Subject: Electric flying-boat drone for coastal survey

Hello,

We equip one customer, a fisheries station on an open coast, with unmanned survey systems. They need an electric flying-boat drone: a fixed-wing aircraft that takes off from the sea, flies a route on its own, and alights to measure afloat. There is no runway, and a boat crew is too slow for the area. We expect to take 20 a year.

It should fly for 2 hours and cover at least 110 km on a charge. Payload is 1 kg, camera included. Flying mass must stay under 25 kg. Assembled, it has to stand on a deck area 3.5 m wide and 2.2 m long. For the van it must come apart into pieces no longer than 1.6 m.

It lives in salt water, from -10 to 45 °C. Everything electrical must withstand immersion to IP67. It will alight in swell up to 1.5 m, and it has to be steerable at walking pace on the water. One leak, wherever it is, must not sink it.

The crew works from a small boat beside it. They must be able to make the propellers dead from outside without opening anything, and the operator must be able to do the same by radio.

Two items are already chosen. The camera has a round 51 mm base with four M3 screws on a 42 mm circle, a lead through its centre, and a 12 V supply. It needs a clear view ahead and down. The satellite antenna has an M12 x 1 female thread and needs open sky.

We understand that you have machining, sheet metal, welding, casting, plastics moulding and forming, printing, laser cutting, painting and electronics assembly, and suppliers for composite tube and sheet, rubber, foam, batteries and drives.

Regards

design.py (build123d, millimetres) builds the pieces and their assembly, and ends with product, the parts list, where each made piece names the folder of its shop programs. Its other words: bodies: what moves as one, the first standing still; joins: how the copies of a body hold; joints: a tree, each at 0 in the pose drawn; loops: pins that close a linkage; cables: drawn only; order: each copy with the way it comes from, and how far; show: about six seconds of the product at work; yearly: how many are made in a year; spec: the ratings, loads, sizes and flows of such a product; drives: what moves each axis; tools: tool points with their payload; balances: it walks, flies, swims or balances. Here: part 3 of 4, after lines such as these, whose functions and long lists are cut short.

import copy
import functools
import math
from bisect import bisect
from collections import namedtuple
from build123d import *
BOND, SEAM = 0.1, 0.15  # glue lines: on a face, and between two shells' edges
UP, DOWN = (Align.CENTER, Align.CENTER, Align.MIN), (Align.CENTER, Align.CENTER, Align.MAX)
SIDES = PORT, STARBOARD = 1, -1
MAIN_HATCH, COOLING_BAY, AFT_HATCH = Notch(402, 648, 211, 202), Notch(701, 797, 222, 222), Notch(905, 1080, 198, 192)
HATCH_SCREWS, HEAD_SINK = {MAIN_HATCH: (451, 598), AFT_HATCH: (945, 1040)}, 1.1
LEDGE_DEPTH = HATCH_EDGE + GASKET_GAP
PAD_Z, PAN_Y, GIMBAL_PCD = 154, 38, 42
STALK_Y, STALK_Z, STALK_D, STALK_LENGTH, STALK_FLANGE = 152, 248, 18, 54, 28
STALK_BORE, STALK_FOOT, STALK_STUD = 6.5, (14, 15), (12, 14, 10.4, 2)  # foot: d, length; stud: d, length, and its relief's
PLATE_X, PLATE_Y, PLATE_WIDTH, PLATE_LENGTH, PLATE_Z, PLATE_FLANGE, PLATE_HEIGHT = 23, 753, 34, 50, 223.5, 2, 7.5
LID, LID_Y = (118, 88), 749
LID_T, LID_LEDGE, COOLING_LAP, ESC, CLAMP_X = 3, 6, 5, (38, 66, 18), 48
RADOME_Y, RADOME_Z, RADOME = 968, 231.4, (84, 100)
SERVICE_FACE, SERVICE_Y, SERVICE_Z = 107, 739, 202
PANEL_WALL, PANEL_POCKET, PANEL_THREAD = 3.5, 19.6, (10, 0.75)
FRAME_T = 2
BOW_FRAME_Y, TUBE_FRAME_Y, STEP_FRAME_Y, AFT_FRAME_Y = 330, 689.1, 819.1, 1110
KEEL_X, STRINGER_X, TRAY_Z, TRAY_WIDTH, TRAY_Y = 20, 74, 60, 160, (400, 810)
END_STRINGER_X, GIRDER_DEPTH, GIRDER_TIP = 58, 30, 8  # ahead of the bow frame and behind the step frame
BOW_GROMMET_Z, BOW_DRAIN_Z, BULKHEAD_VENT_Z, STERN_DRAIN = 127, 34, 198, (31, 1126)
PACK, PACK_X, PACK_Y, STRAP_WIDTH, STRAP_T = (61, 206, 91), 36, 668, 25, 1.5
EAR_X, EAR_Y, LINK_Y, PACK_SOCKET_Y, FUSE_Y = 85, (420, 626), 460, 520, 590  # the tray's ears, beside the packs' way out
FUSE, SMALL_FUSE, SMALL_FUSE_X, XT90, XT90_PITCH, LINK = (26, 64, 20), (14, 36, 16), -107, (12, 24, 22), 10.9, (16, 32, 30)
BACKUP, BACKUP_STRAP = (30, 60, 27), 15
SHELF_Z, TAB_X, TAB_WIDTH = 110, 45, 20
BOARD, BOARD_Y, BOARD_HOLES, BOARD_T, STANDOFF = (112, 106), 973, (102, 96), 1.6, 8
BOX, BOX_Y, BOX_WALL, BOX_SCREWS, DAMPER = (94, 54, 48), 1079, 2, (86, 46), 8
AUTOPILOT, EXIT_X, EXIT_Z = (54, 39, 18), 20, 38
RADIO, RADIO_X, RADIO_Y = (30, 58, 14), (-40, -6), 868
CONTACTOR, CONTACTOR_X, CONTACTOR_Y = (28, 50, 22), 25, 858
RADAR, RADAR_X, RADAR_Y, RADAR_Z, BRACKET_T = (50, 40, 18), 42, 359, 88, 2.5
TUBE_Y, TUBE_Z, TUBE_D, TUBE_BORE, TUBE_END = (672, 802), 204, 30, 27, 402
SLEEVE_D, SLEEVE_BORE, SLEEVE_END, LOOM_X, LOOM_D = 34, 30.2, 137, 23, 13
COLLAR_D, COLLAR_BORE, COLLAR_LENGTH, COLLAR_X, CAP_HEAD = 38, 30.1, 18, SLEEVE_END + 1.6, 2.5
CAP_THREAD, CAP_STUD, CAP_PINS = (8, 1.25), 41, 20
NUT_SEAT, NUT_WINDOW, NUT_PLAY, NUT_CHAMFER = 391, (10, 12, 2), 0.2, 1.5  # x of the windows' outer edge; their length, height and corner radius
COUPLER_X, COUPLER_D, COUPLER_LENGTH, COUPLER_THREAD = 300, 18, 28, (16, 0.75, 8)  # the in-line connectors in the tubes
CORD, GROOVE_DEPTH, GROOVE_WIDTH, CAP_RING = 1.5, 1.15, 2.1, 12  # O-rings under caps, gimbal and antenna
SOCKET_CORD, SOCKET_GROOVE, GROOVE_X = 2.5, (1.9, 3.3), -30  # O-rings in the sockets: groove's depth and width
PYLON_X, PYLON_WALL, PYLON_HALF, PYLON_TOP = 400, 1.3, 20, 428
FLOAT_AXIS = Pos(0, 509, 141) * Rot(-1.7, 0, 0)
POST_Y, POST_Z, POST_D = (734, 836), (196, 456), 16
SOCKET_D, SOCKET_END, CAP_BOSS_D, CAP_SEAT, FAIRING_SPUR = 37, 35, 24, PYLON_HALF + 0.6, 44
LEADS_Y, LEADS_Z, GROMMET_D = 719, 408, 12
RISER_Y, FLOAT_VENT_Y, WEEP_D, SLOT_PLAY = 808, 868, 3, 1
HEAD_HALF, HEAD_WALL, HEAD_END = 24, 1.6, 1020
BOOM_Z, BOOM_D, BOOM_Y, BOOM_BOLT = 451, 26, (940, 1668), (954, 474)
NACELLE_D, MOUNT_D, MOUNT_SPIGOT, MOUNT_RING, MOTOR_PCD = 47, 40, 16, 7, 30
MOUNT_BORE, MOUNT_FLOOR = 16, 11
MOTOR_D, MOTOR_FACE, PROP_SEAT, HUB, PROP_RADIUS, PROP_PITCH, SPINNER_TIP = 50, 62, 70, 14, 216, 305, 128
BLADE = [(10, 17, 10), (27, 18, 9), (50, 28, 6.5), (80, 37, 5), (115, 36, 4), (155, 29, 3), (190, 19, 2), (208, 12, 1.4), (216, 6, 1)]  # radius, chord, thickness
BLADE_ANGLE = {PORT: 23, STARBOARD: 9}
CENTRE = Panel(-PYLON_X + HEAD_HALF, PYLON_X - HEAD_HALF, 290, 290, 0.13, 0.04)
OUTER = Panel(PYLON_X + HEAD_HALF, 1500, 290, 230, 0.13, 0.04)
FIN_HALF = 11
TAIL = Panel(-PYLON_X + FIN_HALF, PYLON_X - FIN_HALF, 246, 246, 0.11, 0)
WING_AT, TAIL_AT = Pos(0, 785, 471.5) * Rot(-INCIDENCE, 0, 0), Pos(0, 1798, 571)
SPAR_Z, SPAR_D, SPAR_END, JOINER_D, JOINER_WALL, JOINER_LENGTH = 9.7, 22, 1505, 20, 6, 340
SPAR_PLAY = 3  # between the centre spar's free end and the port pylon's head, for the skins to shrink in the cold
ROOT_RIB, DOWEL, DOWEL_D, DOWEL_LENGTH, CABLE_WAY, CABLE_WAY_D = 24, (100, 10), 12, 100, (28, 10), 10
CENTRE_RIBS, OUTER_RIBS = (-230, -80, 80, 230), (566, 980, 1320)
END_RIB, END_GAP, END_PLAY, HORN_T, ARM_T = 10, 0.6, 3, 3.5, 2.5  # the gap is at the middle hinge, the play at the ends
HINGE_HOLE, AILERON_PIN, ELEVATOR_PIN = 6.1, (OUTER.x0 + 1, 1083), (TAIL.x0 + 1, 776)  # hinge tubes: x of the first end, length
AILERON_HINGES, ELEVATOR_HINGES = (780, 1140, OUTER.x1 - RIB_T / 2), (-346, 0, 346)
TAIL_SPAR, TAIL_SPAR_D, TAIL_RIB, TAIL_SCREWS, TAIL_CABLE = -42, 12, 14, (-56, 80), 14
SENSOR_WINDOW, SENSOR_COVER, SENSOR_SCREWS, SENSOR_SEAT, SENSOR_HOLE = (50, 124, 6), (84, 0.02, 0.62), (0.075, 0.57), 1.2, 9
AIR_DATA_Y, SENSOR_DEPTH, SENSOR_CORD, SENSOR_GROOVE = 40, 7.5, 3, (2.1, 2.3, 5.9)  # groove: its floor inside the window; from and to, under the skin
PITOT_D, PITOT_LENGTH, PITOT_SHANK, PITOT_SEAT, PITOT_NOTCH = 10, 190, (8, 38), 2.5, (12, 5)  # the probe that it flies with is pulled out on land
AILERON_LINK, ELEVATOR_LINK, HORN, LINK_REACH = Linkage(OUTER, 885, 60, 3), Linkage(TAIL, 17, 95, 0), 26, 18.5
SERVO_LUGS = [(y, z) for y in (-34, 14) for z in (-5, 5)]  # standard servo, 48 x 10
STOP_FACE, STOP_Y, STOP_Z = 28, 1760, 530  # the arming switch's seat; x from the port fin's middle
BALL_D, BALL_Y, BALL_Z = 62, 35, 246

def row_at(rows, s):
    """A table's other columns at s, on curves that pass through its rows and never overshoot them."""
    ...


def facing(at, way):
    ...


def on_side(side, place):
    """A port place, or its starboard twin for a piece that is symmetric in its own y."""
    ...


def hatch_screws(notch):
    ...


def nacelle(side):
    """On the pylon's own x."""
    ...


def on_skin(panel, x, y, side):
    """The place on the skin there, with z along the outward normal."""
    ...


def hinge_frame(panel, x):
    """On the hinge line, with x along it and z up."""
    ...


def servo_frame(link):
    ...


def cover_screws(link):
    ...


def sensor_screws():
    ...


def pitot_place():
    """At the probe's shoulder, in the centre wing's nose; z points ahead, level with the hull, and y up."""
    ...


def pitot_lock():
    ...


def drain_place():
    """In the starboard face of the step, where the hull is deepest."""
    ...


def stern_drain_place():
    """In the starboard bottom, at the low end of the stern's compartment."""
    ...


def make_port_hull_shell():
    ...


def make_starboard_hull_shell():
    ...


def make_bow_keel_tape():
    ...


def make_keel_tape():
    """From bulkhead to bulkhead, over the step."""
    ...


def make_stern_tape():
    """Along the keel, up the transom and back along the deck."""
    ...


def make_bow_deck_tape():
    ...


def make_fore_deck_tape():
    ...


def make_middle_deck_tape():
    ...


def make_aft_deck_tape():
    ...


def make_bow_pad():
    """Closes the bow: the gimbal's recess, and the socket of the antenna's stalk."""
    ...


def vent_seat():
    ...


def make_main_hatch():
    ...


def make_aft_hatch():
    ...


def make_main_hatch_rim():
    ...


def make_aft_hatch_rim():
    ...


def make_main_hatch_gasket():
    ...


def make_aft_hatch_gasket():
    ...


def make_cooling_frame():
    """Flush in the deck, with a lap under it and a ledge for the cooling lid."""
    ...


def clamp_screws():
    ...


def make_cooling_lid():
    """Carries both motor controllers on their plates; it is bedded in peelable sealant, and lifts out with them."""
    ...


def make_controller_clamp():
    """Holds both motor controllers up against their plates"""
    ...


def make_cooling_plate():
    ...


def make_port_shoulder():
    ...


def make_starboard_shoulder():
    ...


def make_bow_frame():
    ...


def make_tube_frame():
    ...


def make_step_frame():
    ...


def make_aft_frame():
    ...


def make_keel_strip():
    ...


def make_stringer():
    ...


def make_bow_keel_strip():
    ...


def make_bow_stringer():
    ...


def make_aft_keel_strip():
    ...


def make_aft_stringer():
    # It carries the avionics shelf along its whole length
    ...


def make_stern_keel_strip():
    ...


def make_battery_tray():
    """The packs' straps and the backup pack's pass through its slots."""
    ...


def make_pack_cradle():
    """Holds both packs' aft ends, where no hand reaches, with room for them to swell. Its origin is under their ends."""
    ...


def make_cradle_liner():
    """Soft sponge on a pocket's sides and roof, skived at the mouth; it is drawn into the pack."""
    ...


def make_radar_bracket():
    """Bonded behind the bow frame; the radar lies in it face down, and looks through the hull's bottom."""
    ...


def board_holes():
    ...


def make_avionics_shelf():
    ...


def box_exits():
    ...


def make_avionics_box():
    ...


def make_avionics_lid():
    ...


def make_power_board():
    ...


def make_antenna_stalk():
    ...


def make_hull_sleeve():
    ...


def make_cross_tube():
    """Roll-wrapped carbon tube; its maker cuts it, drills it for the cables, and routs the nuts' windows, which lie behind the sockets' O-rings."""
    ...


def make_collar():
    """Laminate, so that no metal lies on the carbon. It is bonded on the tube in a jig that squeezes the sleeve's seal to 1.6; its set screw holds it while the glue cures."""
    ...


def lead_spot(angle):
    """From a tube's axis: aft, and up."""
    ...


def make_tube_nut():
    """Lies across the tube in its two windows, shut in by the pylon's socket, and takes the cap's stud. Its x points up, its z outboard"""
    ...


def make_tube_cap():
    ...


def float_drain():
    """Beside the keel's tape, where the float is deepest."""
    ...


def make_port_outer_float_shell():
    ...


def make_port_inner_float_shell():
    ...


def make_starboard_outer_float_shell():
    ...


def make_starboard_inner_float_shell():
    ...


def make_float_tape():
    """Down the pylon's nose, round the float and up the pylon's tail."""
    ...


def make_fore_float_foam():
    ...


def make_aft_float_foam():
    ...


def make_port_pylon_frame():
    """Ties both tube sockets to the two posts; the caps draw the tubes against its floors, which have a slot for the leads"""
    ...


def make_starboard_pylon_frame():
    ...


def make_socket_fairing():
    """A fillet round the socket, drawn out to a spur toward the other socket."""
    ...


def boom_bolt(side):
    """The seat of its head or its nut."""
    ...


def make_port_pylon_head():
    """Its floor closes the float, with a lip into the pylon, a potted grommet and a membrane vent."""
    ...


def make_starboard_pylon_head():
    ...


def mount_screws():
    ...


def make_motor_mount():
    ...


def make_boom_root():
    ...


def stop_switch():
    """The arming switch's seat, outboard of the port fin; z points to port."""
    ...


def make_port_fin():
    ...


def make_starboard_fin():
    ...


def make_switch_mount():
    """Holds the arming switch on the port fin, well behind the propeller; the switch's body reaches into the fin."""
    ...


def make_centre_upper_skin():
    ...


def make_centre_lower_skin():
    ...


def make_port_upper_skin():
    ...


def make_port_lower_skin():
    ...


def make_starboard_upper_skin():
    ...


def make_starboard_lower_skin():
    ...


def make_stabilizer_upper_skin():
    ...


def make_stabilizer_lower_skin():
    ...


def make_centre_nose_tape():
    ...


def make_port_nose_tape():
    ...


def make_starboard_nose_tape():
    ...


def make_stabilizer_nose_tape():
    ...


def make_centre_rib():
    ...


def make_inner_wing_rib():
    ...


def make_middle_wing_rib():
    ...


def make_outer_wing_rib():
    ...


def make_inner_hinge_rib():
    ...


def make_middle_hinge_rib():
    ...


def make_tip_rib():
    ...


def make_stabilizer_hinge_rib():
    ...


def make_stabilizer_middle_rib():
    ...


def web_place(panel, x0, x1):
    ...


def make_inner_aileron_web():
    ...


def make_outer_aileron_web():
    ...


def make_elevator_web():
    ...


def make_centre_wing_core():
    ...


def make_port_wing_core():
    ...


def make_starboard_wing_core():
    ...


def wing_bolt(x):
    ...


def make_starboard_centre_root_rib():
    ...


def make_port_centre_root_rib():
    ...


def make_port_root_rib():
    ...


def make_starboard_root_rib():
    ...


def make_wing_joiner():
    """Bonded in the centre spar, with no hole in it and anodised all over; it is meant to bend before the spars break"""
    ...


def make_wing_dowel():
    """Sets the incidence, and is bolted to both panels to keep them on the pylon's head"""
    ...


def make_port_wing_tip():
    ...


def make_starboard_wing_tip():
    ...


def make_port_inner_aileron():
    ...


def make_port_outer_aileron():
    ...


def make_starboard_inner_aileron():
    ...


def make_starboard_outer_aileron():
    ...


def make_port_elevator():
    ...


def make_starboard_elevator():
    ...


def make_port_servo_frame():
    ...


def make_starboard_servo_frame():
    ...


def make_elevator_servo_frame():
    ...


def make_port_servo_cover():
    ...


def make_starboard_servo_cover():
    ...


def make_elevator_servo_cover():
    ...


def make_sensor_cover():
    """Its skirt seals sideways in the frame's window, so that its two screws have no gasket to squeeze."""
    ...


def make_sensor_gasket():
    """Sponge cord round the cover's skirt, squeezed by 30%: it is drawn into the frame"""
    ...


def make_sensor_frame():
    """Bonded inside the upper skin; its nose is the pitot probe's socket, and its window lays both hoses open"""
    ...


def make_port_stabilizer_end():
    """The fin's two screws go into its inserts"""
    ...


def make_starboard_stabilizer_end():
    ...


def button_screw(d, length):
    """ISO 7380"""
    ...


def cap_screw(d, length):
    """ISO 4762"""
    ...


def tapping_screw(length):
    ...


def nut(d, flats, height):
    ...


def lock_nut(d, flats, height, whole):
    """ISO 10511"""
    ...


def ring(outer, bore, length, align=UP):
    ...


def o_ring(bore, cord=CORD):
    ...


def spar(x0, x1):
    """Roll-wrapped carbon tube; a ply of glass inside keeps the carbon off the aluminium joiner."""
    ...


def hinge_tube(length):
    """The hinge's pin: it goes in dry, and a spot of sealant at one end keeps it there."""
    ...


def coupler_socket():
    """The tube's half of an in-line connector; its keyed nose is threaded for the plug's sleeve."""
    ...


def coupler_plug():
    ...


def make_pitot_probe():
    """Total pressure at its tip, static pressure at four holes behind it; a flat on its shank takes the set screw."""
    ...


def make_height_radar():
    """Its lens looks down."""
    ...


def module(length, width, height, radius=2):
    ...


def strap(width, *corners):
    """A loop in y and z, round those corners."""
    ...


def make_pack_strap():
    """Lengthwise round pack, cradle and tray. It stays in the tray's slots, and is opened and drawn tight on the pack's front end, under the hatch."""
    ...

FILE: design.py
def make_backup_strap():
    return strap(BACKUP_STRAP, *((way * BACKUP[1] / 2, z) for way, z in ((-1, -FRAME_T), (1, -FRAME_T), (1, BACKUP[2]), (-1, BACKUP[2]))))


def panel_part(flange, height, stem, length):
    """A switch, socket, plug or grommet: its head on z = 0, its stem through the wall."""
    with BuildPart() as part:
        Cylinder(flange / 2, height, align=UP)
        fillet(part.edges().sort_by(Axis.Z)[-1], 0.4 * height)
        Cylinder(stem / 2, length, align=DOWN)
    return part.part


def make_grommet():
    with BuildPart() as sleeve:
        Cylinder(GROMMET_D / 2, 13)
        Hole(5)
    return sleeve.part


def make_loom_potting():
    """Poured round the cables where they leave a tube and its sleeve; it also keeps the tube from turning."""
    with BuildPart() as bung:
        with Locations(facing((0, 0, 0), (0, 1, 0))):
            Cylinder(LOOM_D / 2 - 0.05, SLEEVE_D / 2 + 5, align=UP)
        Cylinder(TUBE_BORE / 2, 30, rotation=(0, 90, 0), mode=Mode.SUBTRACT)
    return bung.part


def make_motor_stator():
    """Foot with four M4 on a 30 mm circle, bearing tube, and a stack of 12 wound teeth."""
    with BuildPart() as stator:
        Cylinder(MOTOR_D / 2 - 0.5, 8, align=UP)
        Cylinder(11, 46, align=UP)
        with BuildSketch(Plane.XY.offset(13)):
            Circle(20.5)
            with PolarLocations(18, 12):
                Rectangle(8, 2, mode=Mode.SUBTRACT)
        extrude(amount=30)
        Hole(4.05)
        with PolarLocations(MOTOR_PCD / 2, 4, 45):
            Cylinder(2, 7, align=UP, mode=Mode.SUBTRACT)
    return stator.part


def make_motor_rotor():
    """Vented bell with its magnets, and the 8 mm shaft with an M8 end."""
    face, seat = MOTOR_FACE - MOUNT_RING, PROP_SEAT - MOUNT_RING - 3
    with BuildPart() as rotor:
        with BuildSketch(Plane.XZ):
            Polygon((0, 1), (4, 1), (4, 46.1), (9, 46.1), (9, face - 5), (21, face - 7), (21, 8.6), (MOTOR_D / 2, 8.6), (MOTOR_D / 2, face - 4), (MOTOR_D / 2 - 3, face),
                    (12, face), (12, seat), (4, seat), (4, seat + HUB + 16), (0, seat + HUB + 16), align=None)
        revolve(axis=Axis.Z)
        with Locations((0, 0, face - 3)):
            with PolarLocations(MOTOR_D / 2 - 4, 6):
                Box(10, 13, 6, mode=Mode.SUBTRACT)
    return rotor.part


def propeller(side):
    """17 x 12 inch; z points ahead, the blades lie along y, and the upper one sweeps inboard."""
    def section(r, length, thick):
        pitch = min(math.degrees(math.atan(PROP_PITCH / (2 * math.pi * r))), 30 + 0.35 * r)
        return Plane.XZ.offset(-r).location * Pos(0, HUB / 2) * Rot(0, 0, -side * pitch) * Wire.make_ellipse(length / 2, thick / 2)
    blade = Solid.make_loft([section(r, *row_at(BLADE, r)) for r in (10, 18, 27, 38, 52, 68, 86, 106, 128, 150, 170, 187, 200, 209, PROP_RADIUS)])
    with BuildPart() as prop:
        Cylinder(15, HUB, align=UP)
        with PolarLocations(0, 2):
            add(blade)
        Hole(4.03)
    return prop.part


def make_spinner():
    length = SPINNER_TIP - PROP_SEAT
    with BuildPart() as cone:
        with BuildSketch(Plane.XZ):
            with BuildLine():
                Bezier((25, 0), (25, 26), (15, 46), (4, length - 3))
                Polyline((4, length - 3), (2.1, length - 3), (2.1, length - 11), (8, length - 11))
                Bezier((8, length - 11), (18, 34), (23.6, 20), (23.6, 0))
                Line((23.6, 0), (25, 0))
            make_face()
        revolve(axis=Axis.Z)
        with BuildSketch(Plane.XZ):
            SlotCenterToCenter(HUB, 21, rotation=90)
        extrude(amount=30, both=True, mode=Mode.SUBTRACT)
    return cone.part


def make_spinner_nut():
    """M8 for the shaft, M4 for the spinner's screw."""
    with BuildPart() as adapter:
        with BuildSketch():
            RegularPolygon(6.5, 6, major_radius=False)
        extrude(amount=27)
        Cylinder(4, 14, align=UP, mode=Mode.SUBTRACT)
        Hole(2)
    return adapter.part


def make_servo_case():
    """z is the output's axis, out of the case; x runs along the case."""
    with BuildPart() as case:
        with Locations((-10, 0, -4)):
            Box(40, 20, 26, align=DOWN)
            fillet(case.edges().filter_by(Axis.Z), 1.5)
        with Locations((-10, 0, -10)):
            Box(54, 18, 2.5, align=DOWN)
        with Locations((0, 0, -2.5)):
            Cylinder(6, 2, align=DOWN)
            Hole(3.05, 6)
        with Locations(*((x, y, -10) for x, y in SERVO_LUGS)):
            Hole(1.2, 3)
    return case.part


def make_servo_arm():
    with BuildPart() as arm:
        with BuildSketch():
            with Locations((HORN / 2, 0)):
                SlotCenterToCenter(HORN, 7)
            Circle(5.5)
            with Locations((HORN, 0)):
                Circle(1.1, mode=Mode.SUBTRACT)
        extrude(amount=ARM_T / 2, both=True)
        Cylinder(3, 8.4, align=DOWN)
    return arm.part


def make_link_ball():
    with BuildPart() as ball:
        Sphere(2.9)
        Cylinder(3, 4, mode=Mode.INTERSECT)
        Cylinder(1.9, 6)
        Hole(1.05)
    return ball.part


def make_link_socket():
    with BuildPart() as socket:
        Cylinder(4.6, 3.6)
        with Locations(facing((3.5, 0, 0), (1, 0, 0))):
            Cone(1.7, 2.7, 5, align=UP)
        with Locations(facing((LINK_REACH, 0, 0), (1, 0, 0))):
            Cylinder(2.7, 10, align=DOWN)
            Hole(1.5, 10)
        Sphere(2.95, mode=Mode.SUBTRACT)
    return socket.part


def make_gimbal_base():
    with BuildPart() as base:
        Cylinder(25.5, 4, align=UP)
        chamfer(base.edges().sort_by(Axis.Z)[-1], 0.8)
        Cylinder(16.5, 20, align=UP)
        with Locations((0, 0, 6)):
            with PolarLocations(17.5, 12, 15):
                Cylinder(2.2, 14, align=UP, mode=Mode.SUBTRACT)
        with Locations((0, 0, 20)):
            Hole(5.05, 8)
        with PolarLocations(GIMBAL_PCD / 2, 4, 45):
            Hole(1.7)
    return base.part


def make_gimbal_arm():
    """From the pan barrel aft and up to the roll barrel; its origin is the base's."""
    roll = BALL_Z - PAD_Z
    with BuildPart() as arm:
        with Locations((0, 0, 20.1)):
            Cylinder(17.5, 19, align=UP)
            fillet(arm.edges().sort_by(Axis.Z)[-1], 3)
            with PolarLocations(18.5, 12, 15):
                Cylinder(2.2, 12, align=UP, mode=Mode.SUBTRACT)
            Cylinder(5, 8, align=DOWN)
        with BuildSketch(Plane.YZ):
            Polygon((8, 30), (19, 30), (66, roll - 17), (68, roll - 4), (58, roll - 4), (56, roll - 16), (16, 40), (8, 38), align=None)
        extrude(amount=8, both=True)
        with Locations(facing((0, 56, roll), (0, 1, 0))):
            Cylinder(15.5, 14, align=UP)
            Cylinder(4.05, 8, align=UP, mode=Mode.SUBTRACT)
    return arm.part


def make_gimbal_fork():
    """Its origin is the ball's centre."""
    back = PAN_Y - BALL_Y + 55.9
    with BuildPart() as fork:
        with Locations(facing((0, back, 0), (0, 1, 0))):
            Cylinder(15, 17, align=DOWN)
            Cylinder(4, 8, align=UP)
            with Locations((0, 0, -5)):
                Torus(15, 0.5, mode=Mode.SUBTRACT)
        with BuildSketch():
            Polygon((26, 0), (32, 0), (32, 26), (16, 44), (-16, 44), (-32, 26), (-32, 0), (-26, 0), (-26, 24), (-13, 37), (13, 37), (26, 24), align=None)
        extrude(amount=7, both=True)
        with Locations(*(facing((side * 25.1, 0, 0), (side, 0, 0)) for side in SIDES)):
            Cylinder(13.5, 8.5, align=UP)
            Cylinder(4.05, 5, align=UP, mode=Mode.SUBTRACT)
            with Locations((0, 0, 8.5)):
                with PolarLocations(9.5, 4, 45):
                    Hole(1.4, 0.8)
    return fork.part


def make_gimbal_ball():
    """Camera ball with a daylight and an infrared window."""
    with BuildPart() as ball:
        Sphere(BALL_D / 2, rotation=(0, 90, 0))
        Box(50, BALL_D, BALL_D + 2, mode=Mode.INTERSECT)
        for x in (-19, -13, 13, 19):
            with Locations(facing((x, 0, 0), (1, 0, 0))):
                Torus(math.sqrt(BALL_D ** 2 / 4 - x * x), 0.6, mode=Mode.SUBTRACT)
        with Locations(facing((0, 0, 0), (1, 0, 0))):
            Cylinder(4, 60)
        with Locations(facing((0, 3.5 - BALL_D / 2, 0), (0, -1, 0))):
            Cylinder(10.5, 5, align=UP, mode=Mode.SUBTRACT)
        with Locations(Rot(38, 0, 0) * facing((0, 1.5 - BALL_D / 2, 0), (0, -1, 0))):
            Cylinder(5, 5, align=UP, mode=Mode.SUBTRACT)
    return ball.part


def make_antenna():
    """Helical satellite antenna in a ribbed radome: M12 x 1, with a seat for an O-ring."""
    seat = CAP_RING / 2 + CORD + 0.1
    with BuildPart() as radome:
        with BuildSketch(Plane.XZ):
            Polygon((seat, 0), (22, 0), (26, 3), (26, 17), (22.5, 19), (22.5, 26), (26, 28), (26, 42), (25, 43), (26, 44), (26, 57), (24, 59), (19, 59), (19, 58.4), (0, 58.4),
                    (0, 16), (6, 16), (6, GROOVE_DEPTH), (seat, GROOVE_DEPTH), align=None)
        revolve(axis=Axis.Z)
        with Locations((0, 0, 10), (0, 0, 35), (0, 0, 51)):
            with PolarLocations(26, 30):
                Box(2, 1.8, 15, mode=Mode.SUBTRACT)
    return radome.part


# ---------------------------------------------------------------- places

PYLON_AT = {side: Pos(side * PYLON_X, 0, 0) for side in SIDES}
MOTOR_AT = {side: PYLON_AT[side] * nacelle(side) for side in SIDES}
ROTOR_AT = {side: MOTOR_AT[side] * Rot(0, 0, -BLADE_ANGLE[side]) for side in SIDES}
GIMBAL_AT, BALL_AT = Pos(0, PAN_Y, PAD_Z), Pos(0, BALL_Y, BALL_Z)
ALONG_X = Plane.YZ.location
SHELF_TOP, TRAY_TOP = SHELF_Z + FRAME_T, TRAY_Z + FRAME_T
BOX_AT = Pos(0, BOX_Y, SHELF_TOP + DAMPER)
CRADLE_AT, RADAR_AT = Pos(0, PACK_Y + PACK[1] / 2, TRAY_TOP), Pos(RADAR_X, RADAR_Y, RADAR_Z) * Rot(0, 0, 180)
PACK_ENDS = [CRADLE_AT * Pos(side * PACK_X, 0) for side in SIDES]
PITOT_LOCK_AT, PROBE_AT = WING_AT * pitot_lock(), facing((KEEL_X - FRAME_T / 2, 788, 18), (-1, 0, 0))
HATCH_PLACES = hatch_screws(MAIN_HATCH) + hatch_screws(AFT_HATCH)
GIMBAL_SCREWS = [GIMBAL_AT * Rot(0, 0, a) * Pos(GIMBAL_PCD / 2, 0) for a in (45, 135, 225, 315)]

COLLARS = [on_side(side, Plane((COLLAR_X, y, TUBE_Z), (0, 0, 1), (1, 0, 0)).location) for y in TUBE_Y for side in SIDES]
WING_BOLTS = [WING_AT * wing_bolt(side * (PYLON_X + edge * (HEAD_HALF + ROOT_RIB / 2))) for edge in (-1, 1) for side in SIDES]
# The three servo linkages: name, side, linkage, and the place of its panel
LINKS = [("port aileron", PORT, AILERON_LINK, WING_AT), ("starboard aileron", STARBOARD, AILERON_LINK, WING_AT), ("elevator", PORT, ELEVATOR_LINK, TAIL_AT)]
COVER_PLACES = [*(on_side(side, at * p) for _, side, link, at in LINKS for p in cover_screws(link)),
                *(BOX_AT * Pos(x * BOX_SCREWS[0] / 2, y * BOX_SCREWS[1] / 2, BOX[2] + BOX_WALL) for x in SIDES for y in SIDES)]
RISERS = [p * Pos(0, RISER_Y, PYLON_TOP) for p in PYLON_AT.values()]
SENSOR_PLACES = [WING_AT * p * Pos(0, 0, SENSOR_SEAT) for p in sensor_screws()]
WING_ROOTS = [WING_AT * facing((side * OUTER.x0, *CABLE_WAY), (side, 0, 0)) for side in SIDES]
UPWARD, DOWNWARD, AFT, FORWARD = (0, 0, 1), (0, 0, -1), (0, 1, 0), (0, -1, 0)
VENTS = [vent_seat(), *(p * Pos(0, FLOAT_VENT_Y, PYLON_TOP + BOND) for p in PYLON_AT.values()),
         facing((0, BOW_FRAME_Y + FRAME_T, BULKHEAD_VENT_Z), FORWARD), facing((0, AFT_FRAME_Y, BULKHEAD_VENT_Z), AFT)]
DRAINS = [drain_place() * Pos(0, 0, BOND), *(p * float_drain() * Pos(0, 0, 2 * BOND) for p in PYLON_AT.values()),
          facing((0, BOW_FRAME_Y + FRAME_T + BOND, BOW_DRAIN_Z), AFT), stern_drain_place() * Pos(0, 0, BOND)]
GROMMETS = [*(facing((side * (PYLON_X - 13.5), LEADS_Y, LEADS_Z), (side, 0, 0)) for side in SIDES), *(BOX_AT * p for p in box_exits()), *RISERS,
            facing((0, BOW_FRAME_Y + FRAME_T / 2, BOW_GROMMET_Z), AFT)]


def in_link(k, at, x_way=DOWNWARD, z_way=(-1, 0, 0)):
    """A place in the k-th linkage, measured from its servo's output."""
    _, side, link, panel_at = LINKS[k]
    return on_side(side, panel_at * servo_frame(link) * Plane(at, x_way, z_way).location)


def tube_ends(x):
    return [on_side(side, Plane((x, y, TUBE_Z), UPWARD, (1, 0, 0)).location) for side in SIDES for y in TUBE_Y]


def on_lead(x, tube, angle):
    """On a lead where it passes the nut in the front (0) or the rear (1) tube."""
    aft, up = lead_spot(angle)
    return x, TUBE_Y[tube] + aft, TUBE_Z + up


def link_pins(x):
    return [in_link(k, (x, y, -HORN)) for k in range(3) for y in (0, LINKS[k][2].rod)]


def hinge_tube_place(side, panel, panel_at, x):
    return on_side(side, panel_at * hinge_frame(panel, x) * ALONG_X)


def frame_place(y):
    return Plane.XZ.offset(-y - FRAME_T).location


def copies_of(piece, places):
    return [place * piece for place in places]


def rib_places(x, panel_at=WING_AT):
    return [panel_at * Pos(side * x, 0, 0) * ALONG_X for side in SIDES]


if __name__ == "__main__":
    assembly = Compound(children=[
        Location() * make_port_hull_shell(),  # Port hull shell-1
        Location() * make_starboard_hull_shell(),  # Starboard hull shell-1
        Location() * make_bow_keel_tape(),  # Bow keel tape-1
        Location() * make_keel_tape(),  # Keel tape-1
        Location() * make_stern_tape(),  # Stern tape-1
        Location() * make_bow_deck_tape(),  # Bow deck tape-1
        Location() * make_fore_deck_tape(),  # Fore deck tape-1
        Location() * make_middle_deck_tape(),  # Middle deck tape-1
        Location() * make_aft_deck_tape(),  # Aft deck tape-1
        Location() * make_bow_pad(),  # Bow pad-1
        frame_place(BOW_FRAME_Y) * make_bow_frame(),  # Bow frame-1
        frame_place(TUBE_FRAME_Y) * make_tube_frame(),  # Tube frame-1
        frame_place(STEP_FRAME_Y) * make_step_frame(),  # Step frame-1
        frame_place(AFT_FRAME_Y) * make_aft_frame(),  # Aft frame-1
        *copies_of(make_keel_strip(), rib_places(KEEL_X, Location())),  # Keel strip
        *copies_of(make_stringer(), rib_places(STRINGER_X, Location())),  # Stringer
        *copies_of(make_bow_keel_strip(), rib_places(KEEL_X, Location())),  # Bow keel strip
        *copies_of(make_bow_stringer(), rib_places(END_STRINGER_X, Location())),  # Bow stringer
        *copies_of(make_aft_keel_strip(), rib_places(KEEL_X, Location())),  # Aft keel strip
        *copies_of(make_aft_stringer(), rib_places(END_STRINGER_X, Location())),  # Aft stringer
        *copies_of(make_stern_keel_strip(), rib_places(KEEL_X, Location())),  # Stern keel strip
        Pos(0, 0, TRAY_Z) * make_battery_tray(),  # Battery tray-1
        Pos(0, 0, SHELF_Z) * make_avionics_shelf(),  # Avionics shelf-1
        Location() * make_main_hatch_rim(),  # Main hatch rim-1
        Location() * make_aft_hatch_rim(),  # Aft hatch rim-1
        Location() * make_main_hatch_gasket(),  # Main hatch gasket-1
        Location() * make_aft_hatch_gasket(),  # Aft hatch gasket-1
        Location() * make_main_hatch(),  # Main hatch-1
        Location() * make_aft_hatch(),  # Aft hatch-1
        *copies_of(ring(4, 3, 4, DOWN), [p * Pos(0, 0, -LEDGE_DEPTH) for p in HATCH_PLACES] + GIMBAL_SCREWS + [PITOT_LOCK_AT]),  # Insert M3
        *copies_of(button_screw(3, 10), [p * Pos(0, 0, -HEAD_SINK) for p in HATCH_PLACES]),  # Hatch screw, thread lock
        *copies_of(button_screw(3, 8), [p * Pos(0, 0, 4) for p in GIMBAL_SCREWS]),  # Deck screw, thread lock
        *copies_of(ring(16, 0, 0.6, DOWN), VENTS),  # Membrane vent
        Pos(0, RADOME_Y, RADOME_Z) * module(*RADOME, 1.2, 4),  # Radio antenna panel-1
        Location() * make_cooling_frame(),  # Cooling frame-1
        Location() * make_cooling_lid(),  # Cooling lid-1
        *copies_of(make_cooling_plate(), [Pos(side * PLATE_X, PLATE_Y, PLATE_Z) for side in SIDES]),  # Cooling plate
        *copies_of(module(*ESC), [Pos(side * PLATE_X, LID_Y, PLATE_Z - ESC[2]) for side in SIDES]),  # Motor controller
        Pos(0, LID_Y, PLATE_Z - ESC[2] - FRAME_T) * make_controller_clamp(),  # Controller clamp-1
        *copies_of(tapping_screw(9.5), [p * Pos(0, 0, FRAME_T) for p in clamp_screws()]),  # Clamp screw
        Location() * make_port_shoulder(),  # Port shoulder-1
        Location() * make_starboard_shoulder(),  # Starboard shoulder-1
        PYLON_AT[PORT] * make_switch_mount(),  # Switch mount-1
        PYLON_AT[PORT] * stop_switch() * panel_part(12, 5, 10, 24),  # Arming switch-1
        facing((SERVICE_FACE, SERVICE_Y, SERVICE_Z), (1, 0, 0)) * panel_part(13, 3, 10, 22),  # Service socket-1
        *copies_of(nut(PANEL_THREAD[0], 13, 2.5), [facing((SERVICE_FACE - PANEL_WALL, SERVICE_Y, SERVICE_Z), (-1, 0, 0)),
                                                   PYLON_AT[PORT] * facing((STOP_FACE - PANEL_WALL, STOP_Y, STOP_Z), (-1, 0, 0))]),  # Panel nut
        *copies_of(panel_part(14, 2, 10, 7), DRAINS),  # Drain plug
        CRADLE_AT * make_pack_cradle(),  # Pack cradle-1
        *copies_of(make_cradle_liner(), PACK_ENDS),  # Cradle liner
        *copies_of(module(*PACK, 0.5), [Pos(side * PACK_X, PACK_Y, TRAY_TOP) for side in SIDES]),  # Battery pack
        *copies_of(make_pack_strap(), PACK_ENDS),  # Pack strap
        *copies_of(module(*XT90), [Pos(side * EAR_X, PACK_SOCKET_Y, TRAY_TOP) for side in SIDES]),  # Pack socket
        Pos(-EAR_X, LINK_Y, TRAY_TOP) * module(*LINK),  # Isolating link-1
        Pos(-EAR_X, FUSE_Y, TRAY_TOP) * module(*FUSE),  # Main fuse-1
        Pos(SMALL_FUSE_X, FUSE_Y, TRAY_TOP) * module(*SMALL_FUSE),  # Avionics fuse-1
        Pos(EAR_X, LINK_Y, TRAY_TOP) * module(*BACKUP),  # Backup pack-1
        Pos(EAR_X, LINK_Y, TRAY_TOP) * make_backup_strap(),  # Backup strap-1
        Pos(CONTACTOR_X, CONTACTOR_Y, SHELF_TOP) * module(*CONTACTOR),  # Contactor-1
        *copies_of(module(*RADIO), [Pos(RADIO_X[0], RADIO_Y, SHELF_TOP)]),  # Command radio
        *copies_of(module(*RADIO[:2], 18), [Pos(RADIO_X[1], RADIO_Y, SHELF_TOP)]),  # Video radio
        RADAR_AT * make_radar_bracket(),  # Radar bracket-1
        RADAR_AT * make_height_radar(),  # Height radar-1
        PROBE_AT * module(16, 16, 6),  # Leak probe-1
        *copies_of(nut(3, 5.5, STANDOFF), [Pos(x, y, SHELF_TOP) for x, y in board_holes()]),  # Board spacer
        Pos(0, BOARD_Y, SHELF_TOP + STANDOFF) * make_power_board(),  # Power board-1
        *copies_of(button_screw(3, 5), [p for x, y in board_holes() for p in (Pos(x, y, SHELF_TOP + STANDOFF + BOARD_T), facing((x, y, SHELF_Z), DOWNWARD))]),  # Board screw, thread lock
        *copies_of(ring(12, 0, DAMPER, DOWN), [BOX_AT * Pos(x * 36, y * 17) for x in SIDES for y in SIDES]),  # Damper
        BOX_AT * make_avionics_box(),  # Avionics box-1
        BOX_AT * Pos(0, 3, BOX_WALL) * module(*AUTOPILOT),  # Autopilot-1
        BOX_AT * Pos(0, 0, BOX[2]) * make_avionics_lid(),  # Avionics lid-1
        Pos(0, STALK_Y, STALK_Z) * make_antenna_stalk(),  # Antenna stalk-1
        Pos(0, STALK_Y, STALK_Z + STALK_LENGTH) * make_antenna(),  # Satellite antenna-1
        Pos(0, STALK_Y, STALK_Z + STALK_LENGTH + GROOVE_DEPTH / 2) * o_ring(CAP_RING),  # Antenna O-ring-1
        GIMBAL_AT * Pos(0, 0, -GROOVE_DEPTH / 2) * o_ring(TUBE_D),  # Gimbal O-ring-1
        GIMBAL_AT * make_gimbal_base(),  # Gimbal base-1
        GIMBAL_AT * make_gimbal_arm(),  # Gimbal arm-1
        BALL_AT * make_gimbal_fork(),  # Gimbal fork-1
        BALL_AT * make_gimbal_ball(),  # Camera ball-1
        BALL_AT * facing((0, 3.5 - BALL_D / 2, 0), FORWARD) * ring(17, 0, 1),  # Camera window-1
        *copies_of(make_hull_sleeve(), [Pos(0, y, TUBE_Z) for y in TUBE_Y]),  # Hull sleeve
        *copies_of(make_loom_potting(), [Pos(side * LOOM_X, y, TUBE_Z) for side in SIDES for y in TUBE_Y]),  # Loom potting
        *copies_of(make_cross_tube(), [Pos(0, y, TUBE_Z) for y in TUBE_Y]),  # Cross tube
        *copies_of(make_collar(), COLLARS),  # Collar
        *copies_of(ring(4, 0, 4, DOWN), [p * facing((COLLAR_D / 2, 0, COLLAR_LENGTH / 2), (1, 0, 0)) for p in COLLARS]),  # Collar screw, thread lock
        *copies_of(coupler_socket(), tube_ends(COUPLER_X)[::2]),  # Phase socket
        *copies_of(coupler_plug(), tube_ends(COUPLER_X)[::2]),  # Phase plug
        *copies_of(coupler_socket(), tube_ends(COUPLER_X)[1::2]),  # Signal socket
        *copies_of(coupler_plug(), tube_ends(COUPLER_X)[1::2]),  # Signal plug
        *copies_of(ring(TUBE_BORE + 1, COUPLER_D + BOND, 20, DOWN), tube_ends(COUPLER_X - 3)),  # Connector cushion
        *copies_of(make_tube_nut(), tube_ends(NUT_SEAT)),  # Tube nut
        *copies_of(make_tube_cap(), tube_ends(PYLON_X + CAP_SEAT)),  # Tube cap
        *copies_of(o_ring(TUBE_D, SOCKET_CORD), tube_ends(PYLON_X + GROOVE_X)),  # Socket O-ring
        *copies_of(o_ring(CAP_RING), tube_ends(PYLON_X + CAP_SEAT - GROOVE_DEPTH / 2)),  # Cap O-ring
        *copies_of(ring(SLEEVE_D, 29.7, 2, Align.CENTER), tube_ends((SLEEVE_END + COLLAR_X) / 2)),  # Sleeve seal
        PYLON_AT[PORT] * make_port_outer_float_shell(),  # Port outer float shell-1
        PYLON_AT[PORT] * make_port_inner_float_shell(),  # Port inner float shell-1
        PYLON_AT[STARBOARD] * make_starboard_outer_float_shell(),  # Starboard outer float shell-1
        PYLON_AT[STARBOARD] * make_starboard_inner_float_shell(),  # Starboard inner float shell-1
        *copies_of(make_float_tape(), PYLON_AT.values()),  # Float tape
        *copies_of(make_fore_float_foam(), [p * FLOAT_AXIS for p in PYLON_AT.values()]),  # Fore float foam
        *copies_of(make_aft_float_foam(), [p * FLOAT_AXIS for p in PYLON_AT.values()]),  # Aft float foam
        PYLON_AT[PORT] * make_port_pylon_frame(),  # Port pylon frame-1
        PYLON_AT[STARBOARD] * make_starboard_pylon_frame(),  # Starboard pylon frame-1
        *copies_of(ring(POST_D, POST_D - 2, POST_Z[1] - POST_Z[0]), [PYLON_AT[side] * Pos(0, y, POST_Z[0]) for side in SIDES for y in POST_Y]),  # Pylon post
        *copies_of(make_socket_fairing(), [Plane((side * (PYLON_X - CAP_SEAT), y, TUBE_Z), way, (-side, 0, 0)).location for side in SIDES for y, way in zip(TUBE_Y, (AFT, FORWARD))]),  # Socket fairing
        *copies_of(make_grommet(), GROMMETS),  # Grommet
        PYLON_AT[PORT] * make_port_pylon_head(),  # Port pylon head-1
        PYLON_AT[STARBOARD] * make_starboard_pylon_head(),  # Starboard pylon head-1
        *copies_of(make_motor_mount(), MOTOR_AT.values()),  # Motor mount
        *copies_of(button_screw(4, 10), [MOTOR_AT[side] * p for side in SIDES for p in mount_screws()]),  # Nacelle screw, thread lock
        *copies_of(cap_screw(4, 16), [MOTOR_AT[side] * Rot(0, 0, a) * facing((MOTOR_PCD / 2, 0, MOUNT_RING - MOUNT_FLOOR), DOWNWARD) for side in SIDES for a in (45, 135, 225, 315)]),  # Motor screw, thread lock
        *copies_of(make_motor_stator(), [p * Pos(0, 0, MOUNT_RING) for p in MOTOR_AT.values()]),  # Motor stator
        *copies_of(make_motor_rotor(), [p * Pos(0, 0, MOUNT_RING) for p in ROTOR_AT.values()]),  # Motor rotor
        *copies_of(ring(50, 8.05, 3, DOWN), [p * Pos(0, 0, PROP_SEAT) for p in ROTOR_AT.values()]),  # Spinner back plate
        ROTOR_AT[PORT] * Pos(0, 0, PROP_SEAT) * propeller(PORT),  # Port propeller-1
        ROTOR_AT[STARBOARD] * Pos(0, 0, PROP_SEAT) * propeller(STARBOARD),  # Starboard propeller-1
        *copies_of(ring(16, 8.4, 1.6), [p * Pos(0, 0, PROP_SEAT + HUB) for p in ROTOR_AT.values()]),  # Hub washer
        *copies_of(make_spinner_nut(), [p * Pos(0, 0, PROP_SEAT + HUB + 1.6) for p in ROTOR_AT.values()]),  # Spinner nut
        *copies_of(make_spinner(), [p * Pos(0, 0, PROP_SEAT) for p in ROTOR_AT.values()]),  # Spinner
        *copies_of(cap_screw(4, 20), [p * Pos(0, 0, SPINNER_TIP - 3) for p in ROTOR_AT.values()]),  # Spinner screw, thread lock
        WING_AT * make_centre_upper_skin(),  # Centre upper skin-1
        WING_AT * make_centre_lower_skin(),  # Centre lower skin-1
        *copies_of(make_centre_nose_tape(), [WING_AT, WING_AT * Pos(CENTRE.x0 + ROOT_RIB - PITOT_SHANK[0], 0)]),  # Centre nose tape
        WING_AT * Pos(0, 0, SPAR_Z) * spar(CENTRE.x0, CENTRE.x1 - SPAR_PLAY),  # Centre spar-1
        *copies_of(make_centre_rib(), [WING_AT * Pos(x, 0, 0) * ALONG_X for x in CENTRE_RIBS]),  # Centre rib
        WING_AT * make_port_centre_root_rib(),  # Port centre root rib-1
        WING_AT * make_starboard_centre_root_rib(),  # Starboard centre root rib-1
        WING_AT * make_centre_wing_core(),  # Centre wing core-1
        WING_AT * make_sensor_frame(),  # Sensor frame-1
        WING_AT * make_sensor_gasket(),  # Sensor gasket-1
        WING_AT * make_sensor_cover(),  # Sensor cover-1
        WING_AT * on_skin(CENTRE, 0, AIR_DATA_Y, 1) * Pos(0, 0, -14.4) * module(36, 40, 12),  # Air data and compass unit-1
        WING_AT * pitot_place() * make_pitot_probe(),  # Pitot probe-1
        PITOT_LOCK_AT * Pos(0, 0, 0.5) * ring(3, 0, 6, DOWN),  # Pitot set screw, thread lock-1
        *copies_of(ring(CABLE_WAY_D - 2 * BOND, 3.4, 12, DOWN), WING_ROOTS),  # Wing socket
        *copies_of(ring(CABLE_WAY_D - 2 * BOND, 3.4, 12), WING_ROOTS),  # Wing plug
        *copies_of(make_wing_joiner(), [WING_AT * Pos(side * PYLON_X, 0, SPAR_Z) for side in SIDES]),  # Wing joiner
        *copies_of(make_wing_dowel(), [WING_AT * Pos(side * PYLON_X, *DOWEL) for side in SIDES]),  # Wing dowel
        *copies_of(ring(12, 6.4, 1.6), WING_BOLTS),  # Wing washer
        *copies_of(button_screw(6, 16), [p * Pos(0, 0, 1.6) for p in WING_BOLTS]),  # Wing bolt, thread lock
        WING_AT * make_port_upper_skin(),  # Port upper skin-1
        WING_AT * make_port_lower_skin(),  # Port lower skin-1
        WING_AT * make_starboard_upper_skin(),  # Starboard upper skin-1
        WING_AT * make_starboard_lower_skin(),  # Starboard lower skin-1
        WING_AT * make_port_nose_tape(),  # Port nose tape-1
        WING_AT * make_starboard_nose_tape(),  # Starboard nose tape-1
        *copies_of(spar(OUTER.x0, SPAR_END), [on_side(side, WING_AT * Pos(0, 0, SPAR_Z)) for side in SIDES]),  # Outer spar
        WING_AT * make_port_root_rib(),  # Port root rib-1
        WING_AT * make_starboard_root_rib(),  # Starboard root rib-1
        *copies_of(make_inner_wing_rib(), rib_places(OUTER_RIBS[0])),  # Inner wing rib
        *copies_of(make_middle_wing_rib(), rib_places(OUTER_RIBS[1])),  # Middle wing rib
        *copies_of(make_outer_wing_rib(), rib_places(OUTER_RIBS[2])),  # Outer wing rib
        *copies_of(make_inner_hinge_rib(), rib_places(AILERON_HINGES[0])),  # Inner hinge rib
        *copies_of(make_middle_hinge_rib(), rib_places(AILERON_HINGES[1])),  # Middle hinge rib
        *copies_of(make_tip_rib(), rib_places(AILERON_HINGES[2])),  # Tip rib
        *copies_of(make_inner_aileron_web(), [on_side(side, WING_AT * web_place(OUTER, *AILERON_HINGES[:2])) for side in SIDES]),  # Inner aileron web
        *copies_of(make_outer_aileron_web(), [on_side(side, WING_AT * web_place(OUTER, *AILERON_HINGES[1:])) for side in SIDES]),  # Outer aileron web
        WING_AT * make_port_wing_core(),  # Port wing core-1
        WING_AT * make_starboard_wing_core(),  # Starboard wing core-1
        WING_AT * make_port_wing_tip(),  # Port wing tip-1
        WING_AT * make_starboard_wing_tip(),  # Starboard wing tip-1
        WING_AT * make_port_inner_aileron(),  # Port inner aileron-1
        WING_AT * make_port_outer_aileron(),  # Port outer aileron-1
        WING_AT * make_starboard_inner_aileron(),  # Starboard inner aileron-1
        WING_AT * make_starboard_outer_aileron(),  # Starboard outer aileron-1
        *copies_of(hinge_tube(AILERON_PIN[1]), [hinge_tube_place(side, OUTER, WING_AT, AILERON_PIN[0]) for side in SIDES]),  # Aileron hinge tube
        *copies_of(make_boom_root(), PYLON_AT.values()),  # Boom root
        *copies_of(ring(BOOM_D, BOOM_D - 2, BOOM_Y[1] - BOOM_Y[0]), [p * facing((0, BOOM_Y[0], BOOM_Z), AFT) for p in PYLON_AT.values()]),  # Boom
        *copies_of(button_screw(4, 30), [PYLON_AT[side] * boom_bolt(side) for side in SIDES]),  # Boom bolt
        *copies_of(lock_nut(4, 7, 3.2, 5), [PYLON_AT[side] * boom_bolt(-side) for side in SIDES]),  # Boom nut
        PYLON_AT[PORT] * make_port_fin(),  # Port fin-1
        PYLON_AT[STARBOARD] * make_starboard_fin(),  # Starboard fin-1
        TAIL_AT * make_stabilizer_upper_skin(),  # Stabilizer upper skin-1
        TAIL_AT * make_stabilizer_lower_skin(),  # Stabilizer lower skin-1
        TAIL_AT * make_stabilizer_nose_tape(),  # Stabilizer nose tape-1
        TAIL_AT * Pos(0, TAIL_SPAR, 0) * ALONG_X * ring(TAIL_SPAR_D, TAIL_SPAR_D - 2, 2 * TAIL.x1 - 2, Align.CENTER),  # Stabilizer spar-1
        TAIL_AT * ALONG_X * make_stabilizer_middle_rib(),  # Stabilizer middle rib-1
        *copies_of(make_stabilizer_hinge_rib(), rib_places(ELEVATOR_HINGES[2], TAIL_AT)),  # Stabilizer hinge rib
        *copies_of(make_elevator_web(), [on_side(side, TAIL_AT * web_place(TAIL, *ELEVATOR_HINGES[1:])) for side in SIDES]),  # Elevator web
        TAIL_AT * make_port_stabilizer_end(),  # Port stabilizer end-1
        TAIL_AT * make_starboard_stabilizer_end(),  # Starboard stabilizer end-1
        *copies_of(ring(5, 4, 6, DOWN), [TAIL_AT * facing((side * TAIL.x1, y, 0), (side, 0, 0)) for side in SIDES for y in TAIL_SCREWS]),  # Insert M4
        *copies_of(button_screw(4, 25), [TAIL_AT * facing((side * (PYLON_X + FIN_HALF - 2), y, 0), (side, 0, 0)) for side in SIDES for y in TAIL_SCREWS]),  # Stabilizer screw, thread lock
        TAIL_AT * make_port_elevator(),  # Port elevator-1
        TAIL_AT * make_starboard_elevator(),  # Starboard elevator-1
        hinge_tube_place(PORT, TAIL, TAIL_AT, ELEVATOR_PIN[0]) * hinge_tube(ELEVATOR_PIN[1]),  # Elevator hinge tube-1
        WING_AT * make_port_servo_frame(),  # Port servo frame-1
        WING_AT * make_starboard_servo_frame(),  # Starboard servo frame-1
        TAIL_AT * make_elevator_servo_frame(),  # Elevator servo frame-1
        WING_AT * make_port_servo_cover(),  # Port servo cover-1
        WING_AT * make_starboard_servo_cover(),  # Starboard servo cover-1
        TAIL_AT * make_elevator_servo_cover(),  # Elevator servo cover-1
        *copies_of(make_servo_case(), [in_link(k, (0, 0, 0), AFT) for k in range(3)]),  # Servo
        *copies_of(make_servo_arm(), [in_link(k, (0, 0, 0)) for k in range(3)]),  # Servo arm
        *copies_of(tapping_screw(9.5), [in_link(k, (10, y, z)) for k in range(3) for y, z in SERVO_LUGS]),  # Servo screw
        *copies_of(tapping_screw(9.5), SENSOR_PLACES),  # Sensor screw
        *copies_of(tapping_screw(6.5), COVER_PLACES),  # Cover screw
        *copies_of(make_link_ball(), link_pins(-4.25)),  # Link ball
        *copies_of(make_link_socket(), [in_link(k, (-4.25, y, -HORN), way) for k in range(3) for y, way in ((0, AFT), (LINKS[k][2].rod, FORWARD))]),  # Link socket
        *copies_of(nut(3, 5.5, 2.4), [in_link(k, (-4.25, y, -HORN), DOWNWARD, way) for k in range(3) for y, way in ((LINK_REACH, AFT), (LINKS[k][2].rod - LINK_REACH, FORWARD))]),  # Pushrod lock nut
        *copies_of(cap_screw(2, 12), link_pins(-7.25)),  # Link screw
        *copies_of(lock_nut(2, 4, 1.6, 2.2), [in_link(k, (t - ARM_T / 2, y, -HORN), z_way=(1, 0, 0)) for k in range(3) for y, t in ((0, ARM_T), (LINKS[k][2].rod, HORN_T))]),  # Link nut
        *copies_of(ring(3, 0, AILERON_LINK.rod - 20, DOWN), [in_link(k, (-4.25, 10, -HORN), DOWNWARD, FORWARD) for k in range(2)]),  # Aileron pushrod
        in_link(2, (-4.25, 10, -HORN), DOWNWARD, FORWARD) * ring(3, 0, ELEVATOR_LINK.rod - 20, DOWN),  # Elevator pushrod-1
    ])


# ---------------------------------------------------------------- the product

ORANGE, BLACK, ANODISED, CARBON, STAINLESS = "#f2560f paint", "black paint", "#1c1c1c anodised", "#1c1c1e plastic", "stainless steel"
HAND = {PORT: "Port", STARBOARD: "Starboard"}
GIMBAL = "sealed 3-axis EO/IR camera gimbal, 12 V, direct-drive brushless motors with magnetic encoders"
MOTOR = "waterproof brushless outrunner motor 5055, 190 rpm/V, 44 V, 1200 W, two sealed stainless ball bearings"
SERVO = "waterproof low-profile digital servo 40 x 20, 7.4 V, 2 N m, steel gears 300:1, magnetic encoder"


def made(material, finish, *names, **more):
    return {name: {"folder": name.lower().replace(" ", "_"), "material": material, "finish": finish, **more} for name in names}


def bought(what, grams=None, finish=STAINLESS, **more):
    return {"bought": what, "finish": finish, **({"grams": grams} if grams else {}), **more}


def thread(male, d, pitch, start, end):
    return {"male": male, "d": d, "pitch": pitch, "from": list(start), "to": list(end)}


def both(*names):
    return [f"{hand} {name}" for name in names for hand in HAND.values()]


def some(name, *numbers):
    return [f"{name}-{n}" for n in numbers]


def one(*names):
    return [f"{name}-1" for name in names]


def joined(how, firsts, seconds):
    return [[a, b, how] for a in firsts for b in seconds]


def put(names, way=None, travel=0, **more):
    return {"put": [names] if isinstance(names, str) else names, **({"from": list(way), "travel": travel} if way else {}), **more}


def group(name, steps, way=None, travel=0, **more):
    return [{"group": name, "steps": steps}, put("@" + name, way, travel, **more)]


def axis_of(place):
    return tuple(Plane(place).z_dir)


def driven_in(name, first, places, travel=14):
    """Screws or inserts, each along its own axis."""
    return [put(f"{name}-{first + k}", axis_of(place), travel) for k, place in enumerate(places)]


pieces = {
    **made("PC", ORANGE, *both("hull shell", "outer float shell", "inner float shell", "upper skin", "lower skin"),
           "Centre upper skin", "Centre lower skin", "Stabilizer upper skin", "Stabilizer lower skin"),

    **made("PA12", ORANGE, "Bow pad", "Main hatch", "Aft hatch", "Cooling frame", "Cooling lid", "Socket fairing", "Boom root", "Sensor cover", "Sensor frame", "Elevator servo cover", "Switch mount",
           *both("shoulder", "pylon head", "pylon frame", "fin", "wing tip", "inner aileron", "outer aileron", "elevator", "servo cover")),
    **made("PA12", "dark grey paint", "Main hatch rim", "Aft hatch rim"),
    **made("PA12", "dark grey plastic", "Avionics box", "Avionics lid", "Pack cradle", "Radar bracket", "Elevator servo frame",
           *both("centre root rib", "root rib", "stabilizer end", "servo frame")),
    **made("phenolic laminate", CARBON, "Bow frame", "Tube frame", "Step frame", "Aft frame", "Keel strip", "Stringer",
           "Bow keel strip", "Bow stringer", "Aft keel strip", "Aft stringer", "Stern keel strip", "Battery tray", "Avionics shelf", "Hull sleeve", "Collar",
           "Centre rib", "Inner wing rib", "Middle wing rib", "Outer wing rib", "Inner hinge rib", "Middle hinge rib", "Tip rib", "Inner aileron web", "Outer aileron web",
           "Stabilizer middle rib", "Stabilizer hinge rib", "Elevator web", "Controller clamp"),
    **made("foam", "#e6dcae plastic", "Fore float foam", "Aft float foam"),
    **made("aluminium 6061-T6", "aluminium", "Cooling plate", "Wing joiner", "Wing dowel"),
    **made("aluminium 6061-T6", "#b3161b anodised", "Motor mount"),
    **made("aluminium 6061-T6", ANODISED, "Antenna stalk", threads=[thread(True, 12, 1, (0, 0, STALK_LENGTH + STALK_STUD[3]), (0, 0, STALK_LENGTH + STALK_STUD[1]))]),
    **made("aluminium 6061-T6", ANODISED, "Tube cap", threads=[thread(True, *CAP_THREAD, (0, 0, -3), (0, 0, -CAP_STUD))]),
    **made("stainless steel 316", STAINLESS, "Tube nut", threads=[thread(False, *CAP_THREAD, (0, 0, 0), (0, 0, NUT_PLAY - NUT_WINDOW[0]))]),
    **made("FR4", "green plastic", "Power board"),
    "Cross tube": bought("roll-wrapped carbon fibre tube 30 x 27, cut, drilled and routed", 170, CARBON),
    "Centre spar": bought(f"roll-wrapped carbon fibre tube 22 x 20.2 with a glass inner ply, {CENTRE.x1 - CENTRE.x0 - SPAR_PLAY} long", 70, CARBON),
    "Outer spar": bought("roll-wrapped carbon fibre tube 22 x 20.2 with a glass inner ply, 1081 long", 100, CARBON),
    "Stabilizer spar": bought("carbon fibre tube 12 x 10", 42, CARBON),
    "Pylon post": bought("carbon fibre tube 16 x 14", 19, CARBON),
    "Boom": bought("roll-wrapped carbon fibre tube 26 x 24", 89, ORANGE),  # bought bare, and painted with its fin and root fairing
    "Aileron hinge tube": bought(f"roll-wrapped carbon fibre tube 6 x 4, {AILERON_PIN[1]} long", 26, CARBON),
    "Elevator hinge tube": bought(f"roll-wrapped carbon fibre tube 6 x 4, {ELEVATOR_PIN[1]} long", 19, CARBON),
    **{name: bought(f"woven glass fibre tape {width} mm, laid in epoxy", grams, "#d8d8c0 plastic", material="FR4") for name, width, grams in (
        ("Bow keel tape", 30, 12), ("Keel tape", 30, 28), ("Stern tape", 30, 18), ("Bow deck tape", 30, 5), ("Fore deck tape", 30, 2), ("Middle deck tape", 30, 1), ("Aft deck tape", 30, 3),
        ("Float tape", 25, 26), ("Centre nose tape", 25, 5), ("Port nose tape", 25, 14), ("Starboard nose tape", 25, 14), ("Stabilizer nose tape", 20, 8))},
    **{name: bought("two-part closed-cell polyurethane pour foam, 32 kg/m3", grams, "#e6dcae plastic", material="foam") for name, grams in (
        ("Centre wing core", 134), ("Port wing core", 150), ("Starboard wing core", 150))},
    "Main hatch gasket": bought("extra-soft closed-cell EPDM sponge sealing tape 8 x 5, 20 kPa, 0.8 m", 4, "black rubber", material="foam"),
    "Aft hatch gasket": bought("extra-soft closed-cell EPDM sponge sealing tape 8 x 5, 20 kPa, 0.6 m", 3, "black rubber", material="foam"),
    "Sensor gasket": bought("closed-cell EPDM sponge cord 3 x 3, 0.35 m", 1, "black rubber", material="foam"),
    "Cradle liner": bought("self-adhesive soft EPDM sponge sheet 5, low-friction face", 6, "black rubber", material="foam"),
    "Connector cushion": bought("EPDM sponge tube 28 x 18, 20 long", 1, "black rubber", material="foam"),
    "Loom potting": bought("two-part polyurethane potting compound", 1, "black rubber", material="TPU"),
    "Sleeve seal": bought("NBR sealing washer 29.7 x 34 x 2", 1, "black rubber", material="rubber NBR"),
    **{f"{name} O-ring": bought(f"ORING {bore}x{cord}", finish="black rubber", material="rubber NBR")
       for name, bore, cord in (("Socket", TUBE_D, SOCKET_CORD), ("Gimbal", TUBE_D, CORD), ("Cap", CAP_RING, CORD), ("Antenna", CAP_RING, CORD))},
    "Membrane vent": bought("adhesive PTFE membrane vent 16", 1, "white plastic"),
    "Drain plug": bought("nylon drain plug with O-ring and bonded sleeve 10", 2, "black plastic"),
    "Grommet": bought("EPDM cable grommet 12, potted", 1, "black rubber", material="rubber EPDM"),
    "Damper": bought("self-adhesive silicone gel damper 12 x 8", 1, "grey rubber", material="silicone"),
    "Pack strap": bought("hook-and-loop cinch strap with buckle 25 x 750", 18, "black fabric", material="fabric", flexible=True),
    "Backup strap": bought("hook-and-loop battery strap 15 x 250", 4, "black fabric", material="fabric", flexible=True),
    "Battery pack": bought("lithium-polymer battery pack 6S 22.2 V 24 Ah 533 Wh, with protection board and thermistor", 2700, "#2456b0 plastic"),
    "Backup pack": bought("lithium-polymer battery pack 4S 14.8 V 650 mAh, with protection board and thermistor", 75, "#2456b0 plastic"),
    "Pack socket": bought("XT90 socket, 90 A", 14, "#e8b810 plastic"),
    "Wing socket": bought("sealed self-mating 3-pole socket, 5 A", 2, "black plastic"), "Wing plug": bought("sealed self-mating 3-pole plug, 5 A", 2, "black plastic"),
    **{f"{name} {half}": bought(f"keyed in-line M16 {half}, IP68, {poles}", grams, "black plastic", threads=[thread(half == "socket", *COUPLER_THREAD[:2], (0, 0, 0), (0, 0, COUPLER_THREAD[2]))])
       for name, poles, grams in (("Phase", "3-pole 45 A", 12), ("Signal", "8-pole 5 A", 9)) for half in ("socket", "plug")},
    "Pitot probe": bought("self-draining pitot-static probe on a carbon boom 10, with two hose nipples", 22, "black plastic"),
    "Isolating link": bought("AS150U anti-spark socket with removable loop key, two 70 A poles (150 A peak) and four 5 A auxiliary pins", 30, "#e8b810 plastic"),
    "Main fuse": bought("MIDI fuse 80 A 58 V in its holder", 45, "black plastic"),
    "Avionics fuse": bought("MINI blade fuse 5 A 58 V in its sealed holder", 10, "black plastic"),
    "Contactor": bought("solid-state contactor 100 A 60 V with soft start, normally open, two enable inputs in series", 60, "black plastic"),
    "Motor controller": bought("potted brushless motor controller (ESC) 60 A 12S, with governor and current limit", 74, "black plastic"),
    "Autopilot": bought("autopilot flight controller with IMU and barometer, 5 V 2.5 W", 45, "dark grey plastic"),
    "Command radio": bought("command and telemetry radio 920 MHz with a motor stop output, 5 V 3 W", 40, "dark grey plastic"),
    "Video radio": bought("video radio 2.4 GHz, 12 V 8 W, with its own heat sink and fan", 75, "dark grey plastic"),
    "Radio antenna panel": bought("flat dual-band antenna panel 84 x 100", 20, "#a8a29e plastic"),
    "Satellite antenna": bought("helical GNSS antenna with receiver, IP67, 5 V", 70, "black plastic", threads=[thread(False, 12, 1, (0, 0, GROOVE_DEPTH), (0, 0, 16))]),
    "Height radar": bought("radar altimeter 60 GHz, IP67, 5 V 1.5 W", 60, "dark grey plastic"),
    "Leak probe": bought("bilge water sensor, 5 V", 4, "blue plastic"),
    "Air data and compass unit": bought("potted airspeed sensor and compass module, IP67, CAN, 5 V", 24, "dark grey plastic"),
    "Arming switch": bought("sealed latching push-button switch 10 mm, IP67, arming and motor stop", 8, "black plastic", threads=[thread(True, *PANEL_THREAD, (0, 0, -1), (0, 0, -12))]),
    "Service socket": bought("M8 service socket with cap, IP67", 9, threads=[thread(True, *PANEL_THREAD, (0, 0, -1), (0, 0, -12))]),
    "Panel nut": bought("panel lock nut M10 x 0.75, 13 across flats", 1, threads=[thread(False, *PANEL_THREAD, (0, 0, 0), (0, 0, 2.5))]),
    "Gimbal base": bought(GIMBAL, 60, "black plastic"), "Gimbal arm": bought(GIMBAL, 75, "black plastic"),
    "Gimbal fork": bought(GIMBAL, 65, "black plastic"), "Camera ball": bought(GIMBAL, 150, "black plastic"),
    "Camera window": bought(GIMBAL, 1, "clear", material="glass"),
    "Motor stator": bought(MOTOR, 230, BLACK, threads=[thread(False, 4, 0.7, (*p, 0), (*p, 7)) for p in (
        (x * MOTOR_PCD / math.sqrt(8), y * MOTOR_PCD / math.sqrt(8)) for x in SIDES for y in SIDES)]),
    "Motor rotor": bought(MOTOR, 160, BLACK, threads=[thread(True, 8, 1.25, (0, 0, PROP_SEAT - MOUNT_RING + HUB - 2), (0, 0, PROP_SEAT - MOUNT_RING + HUB + 13))]),
    "Port propeller": bought("glass-nylon propeller 17 x 12, right-hand", 68, "#8d8480 plastic"),
    "Starboard propeller": bought("glass-nylon propeller 17 x 12, left-hand", 68, "#8d8480 plastic"),
    "Spinner": bought("aluminium spinner cone 50", 32, BLACK),
    "Spinner back plate": bought("aluminium spinner back plate 50 x 8, knurled", 14, BLACK),
    "Spinner nut": bought("spinner adapter lock nut M8 to M4, nylon insert", 9, "aluminium", threads=[thread(False, 8, 1.25, (0, 0, 0), (0, 0, 14)), thread(False, 4, 0.7, (0, 0, 27), (0, 0, 15))]),
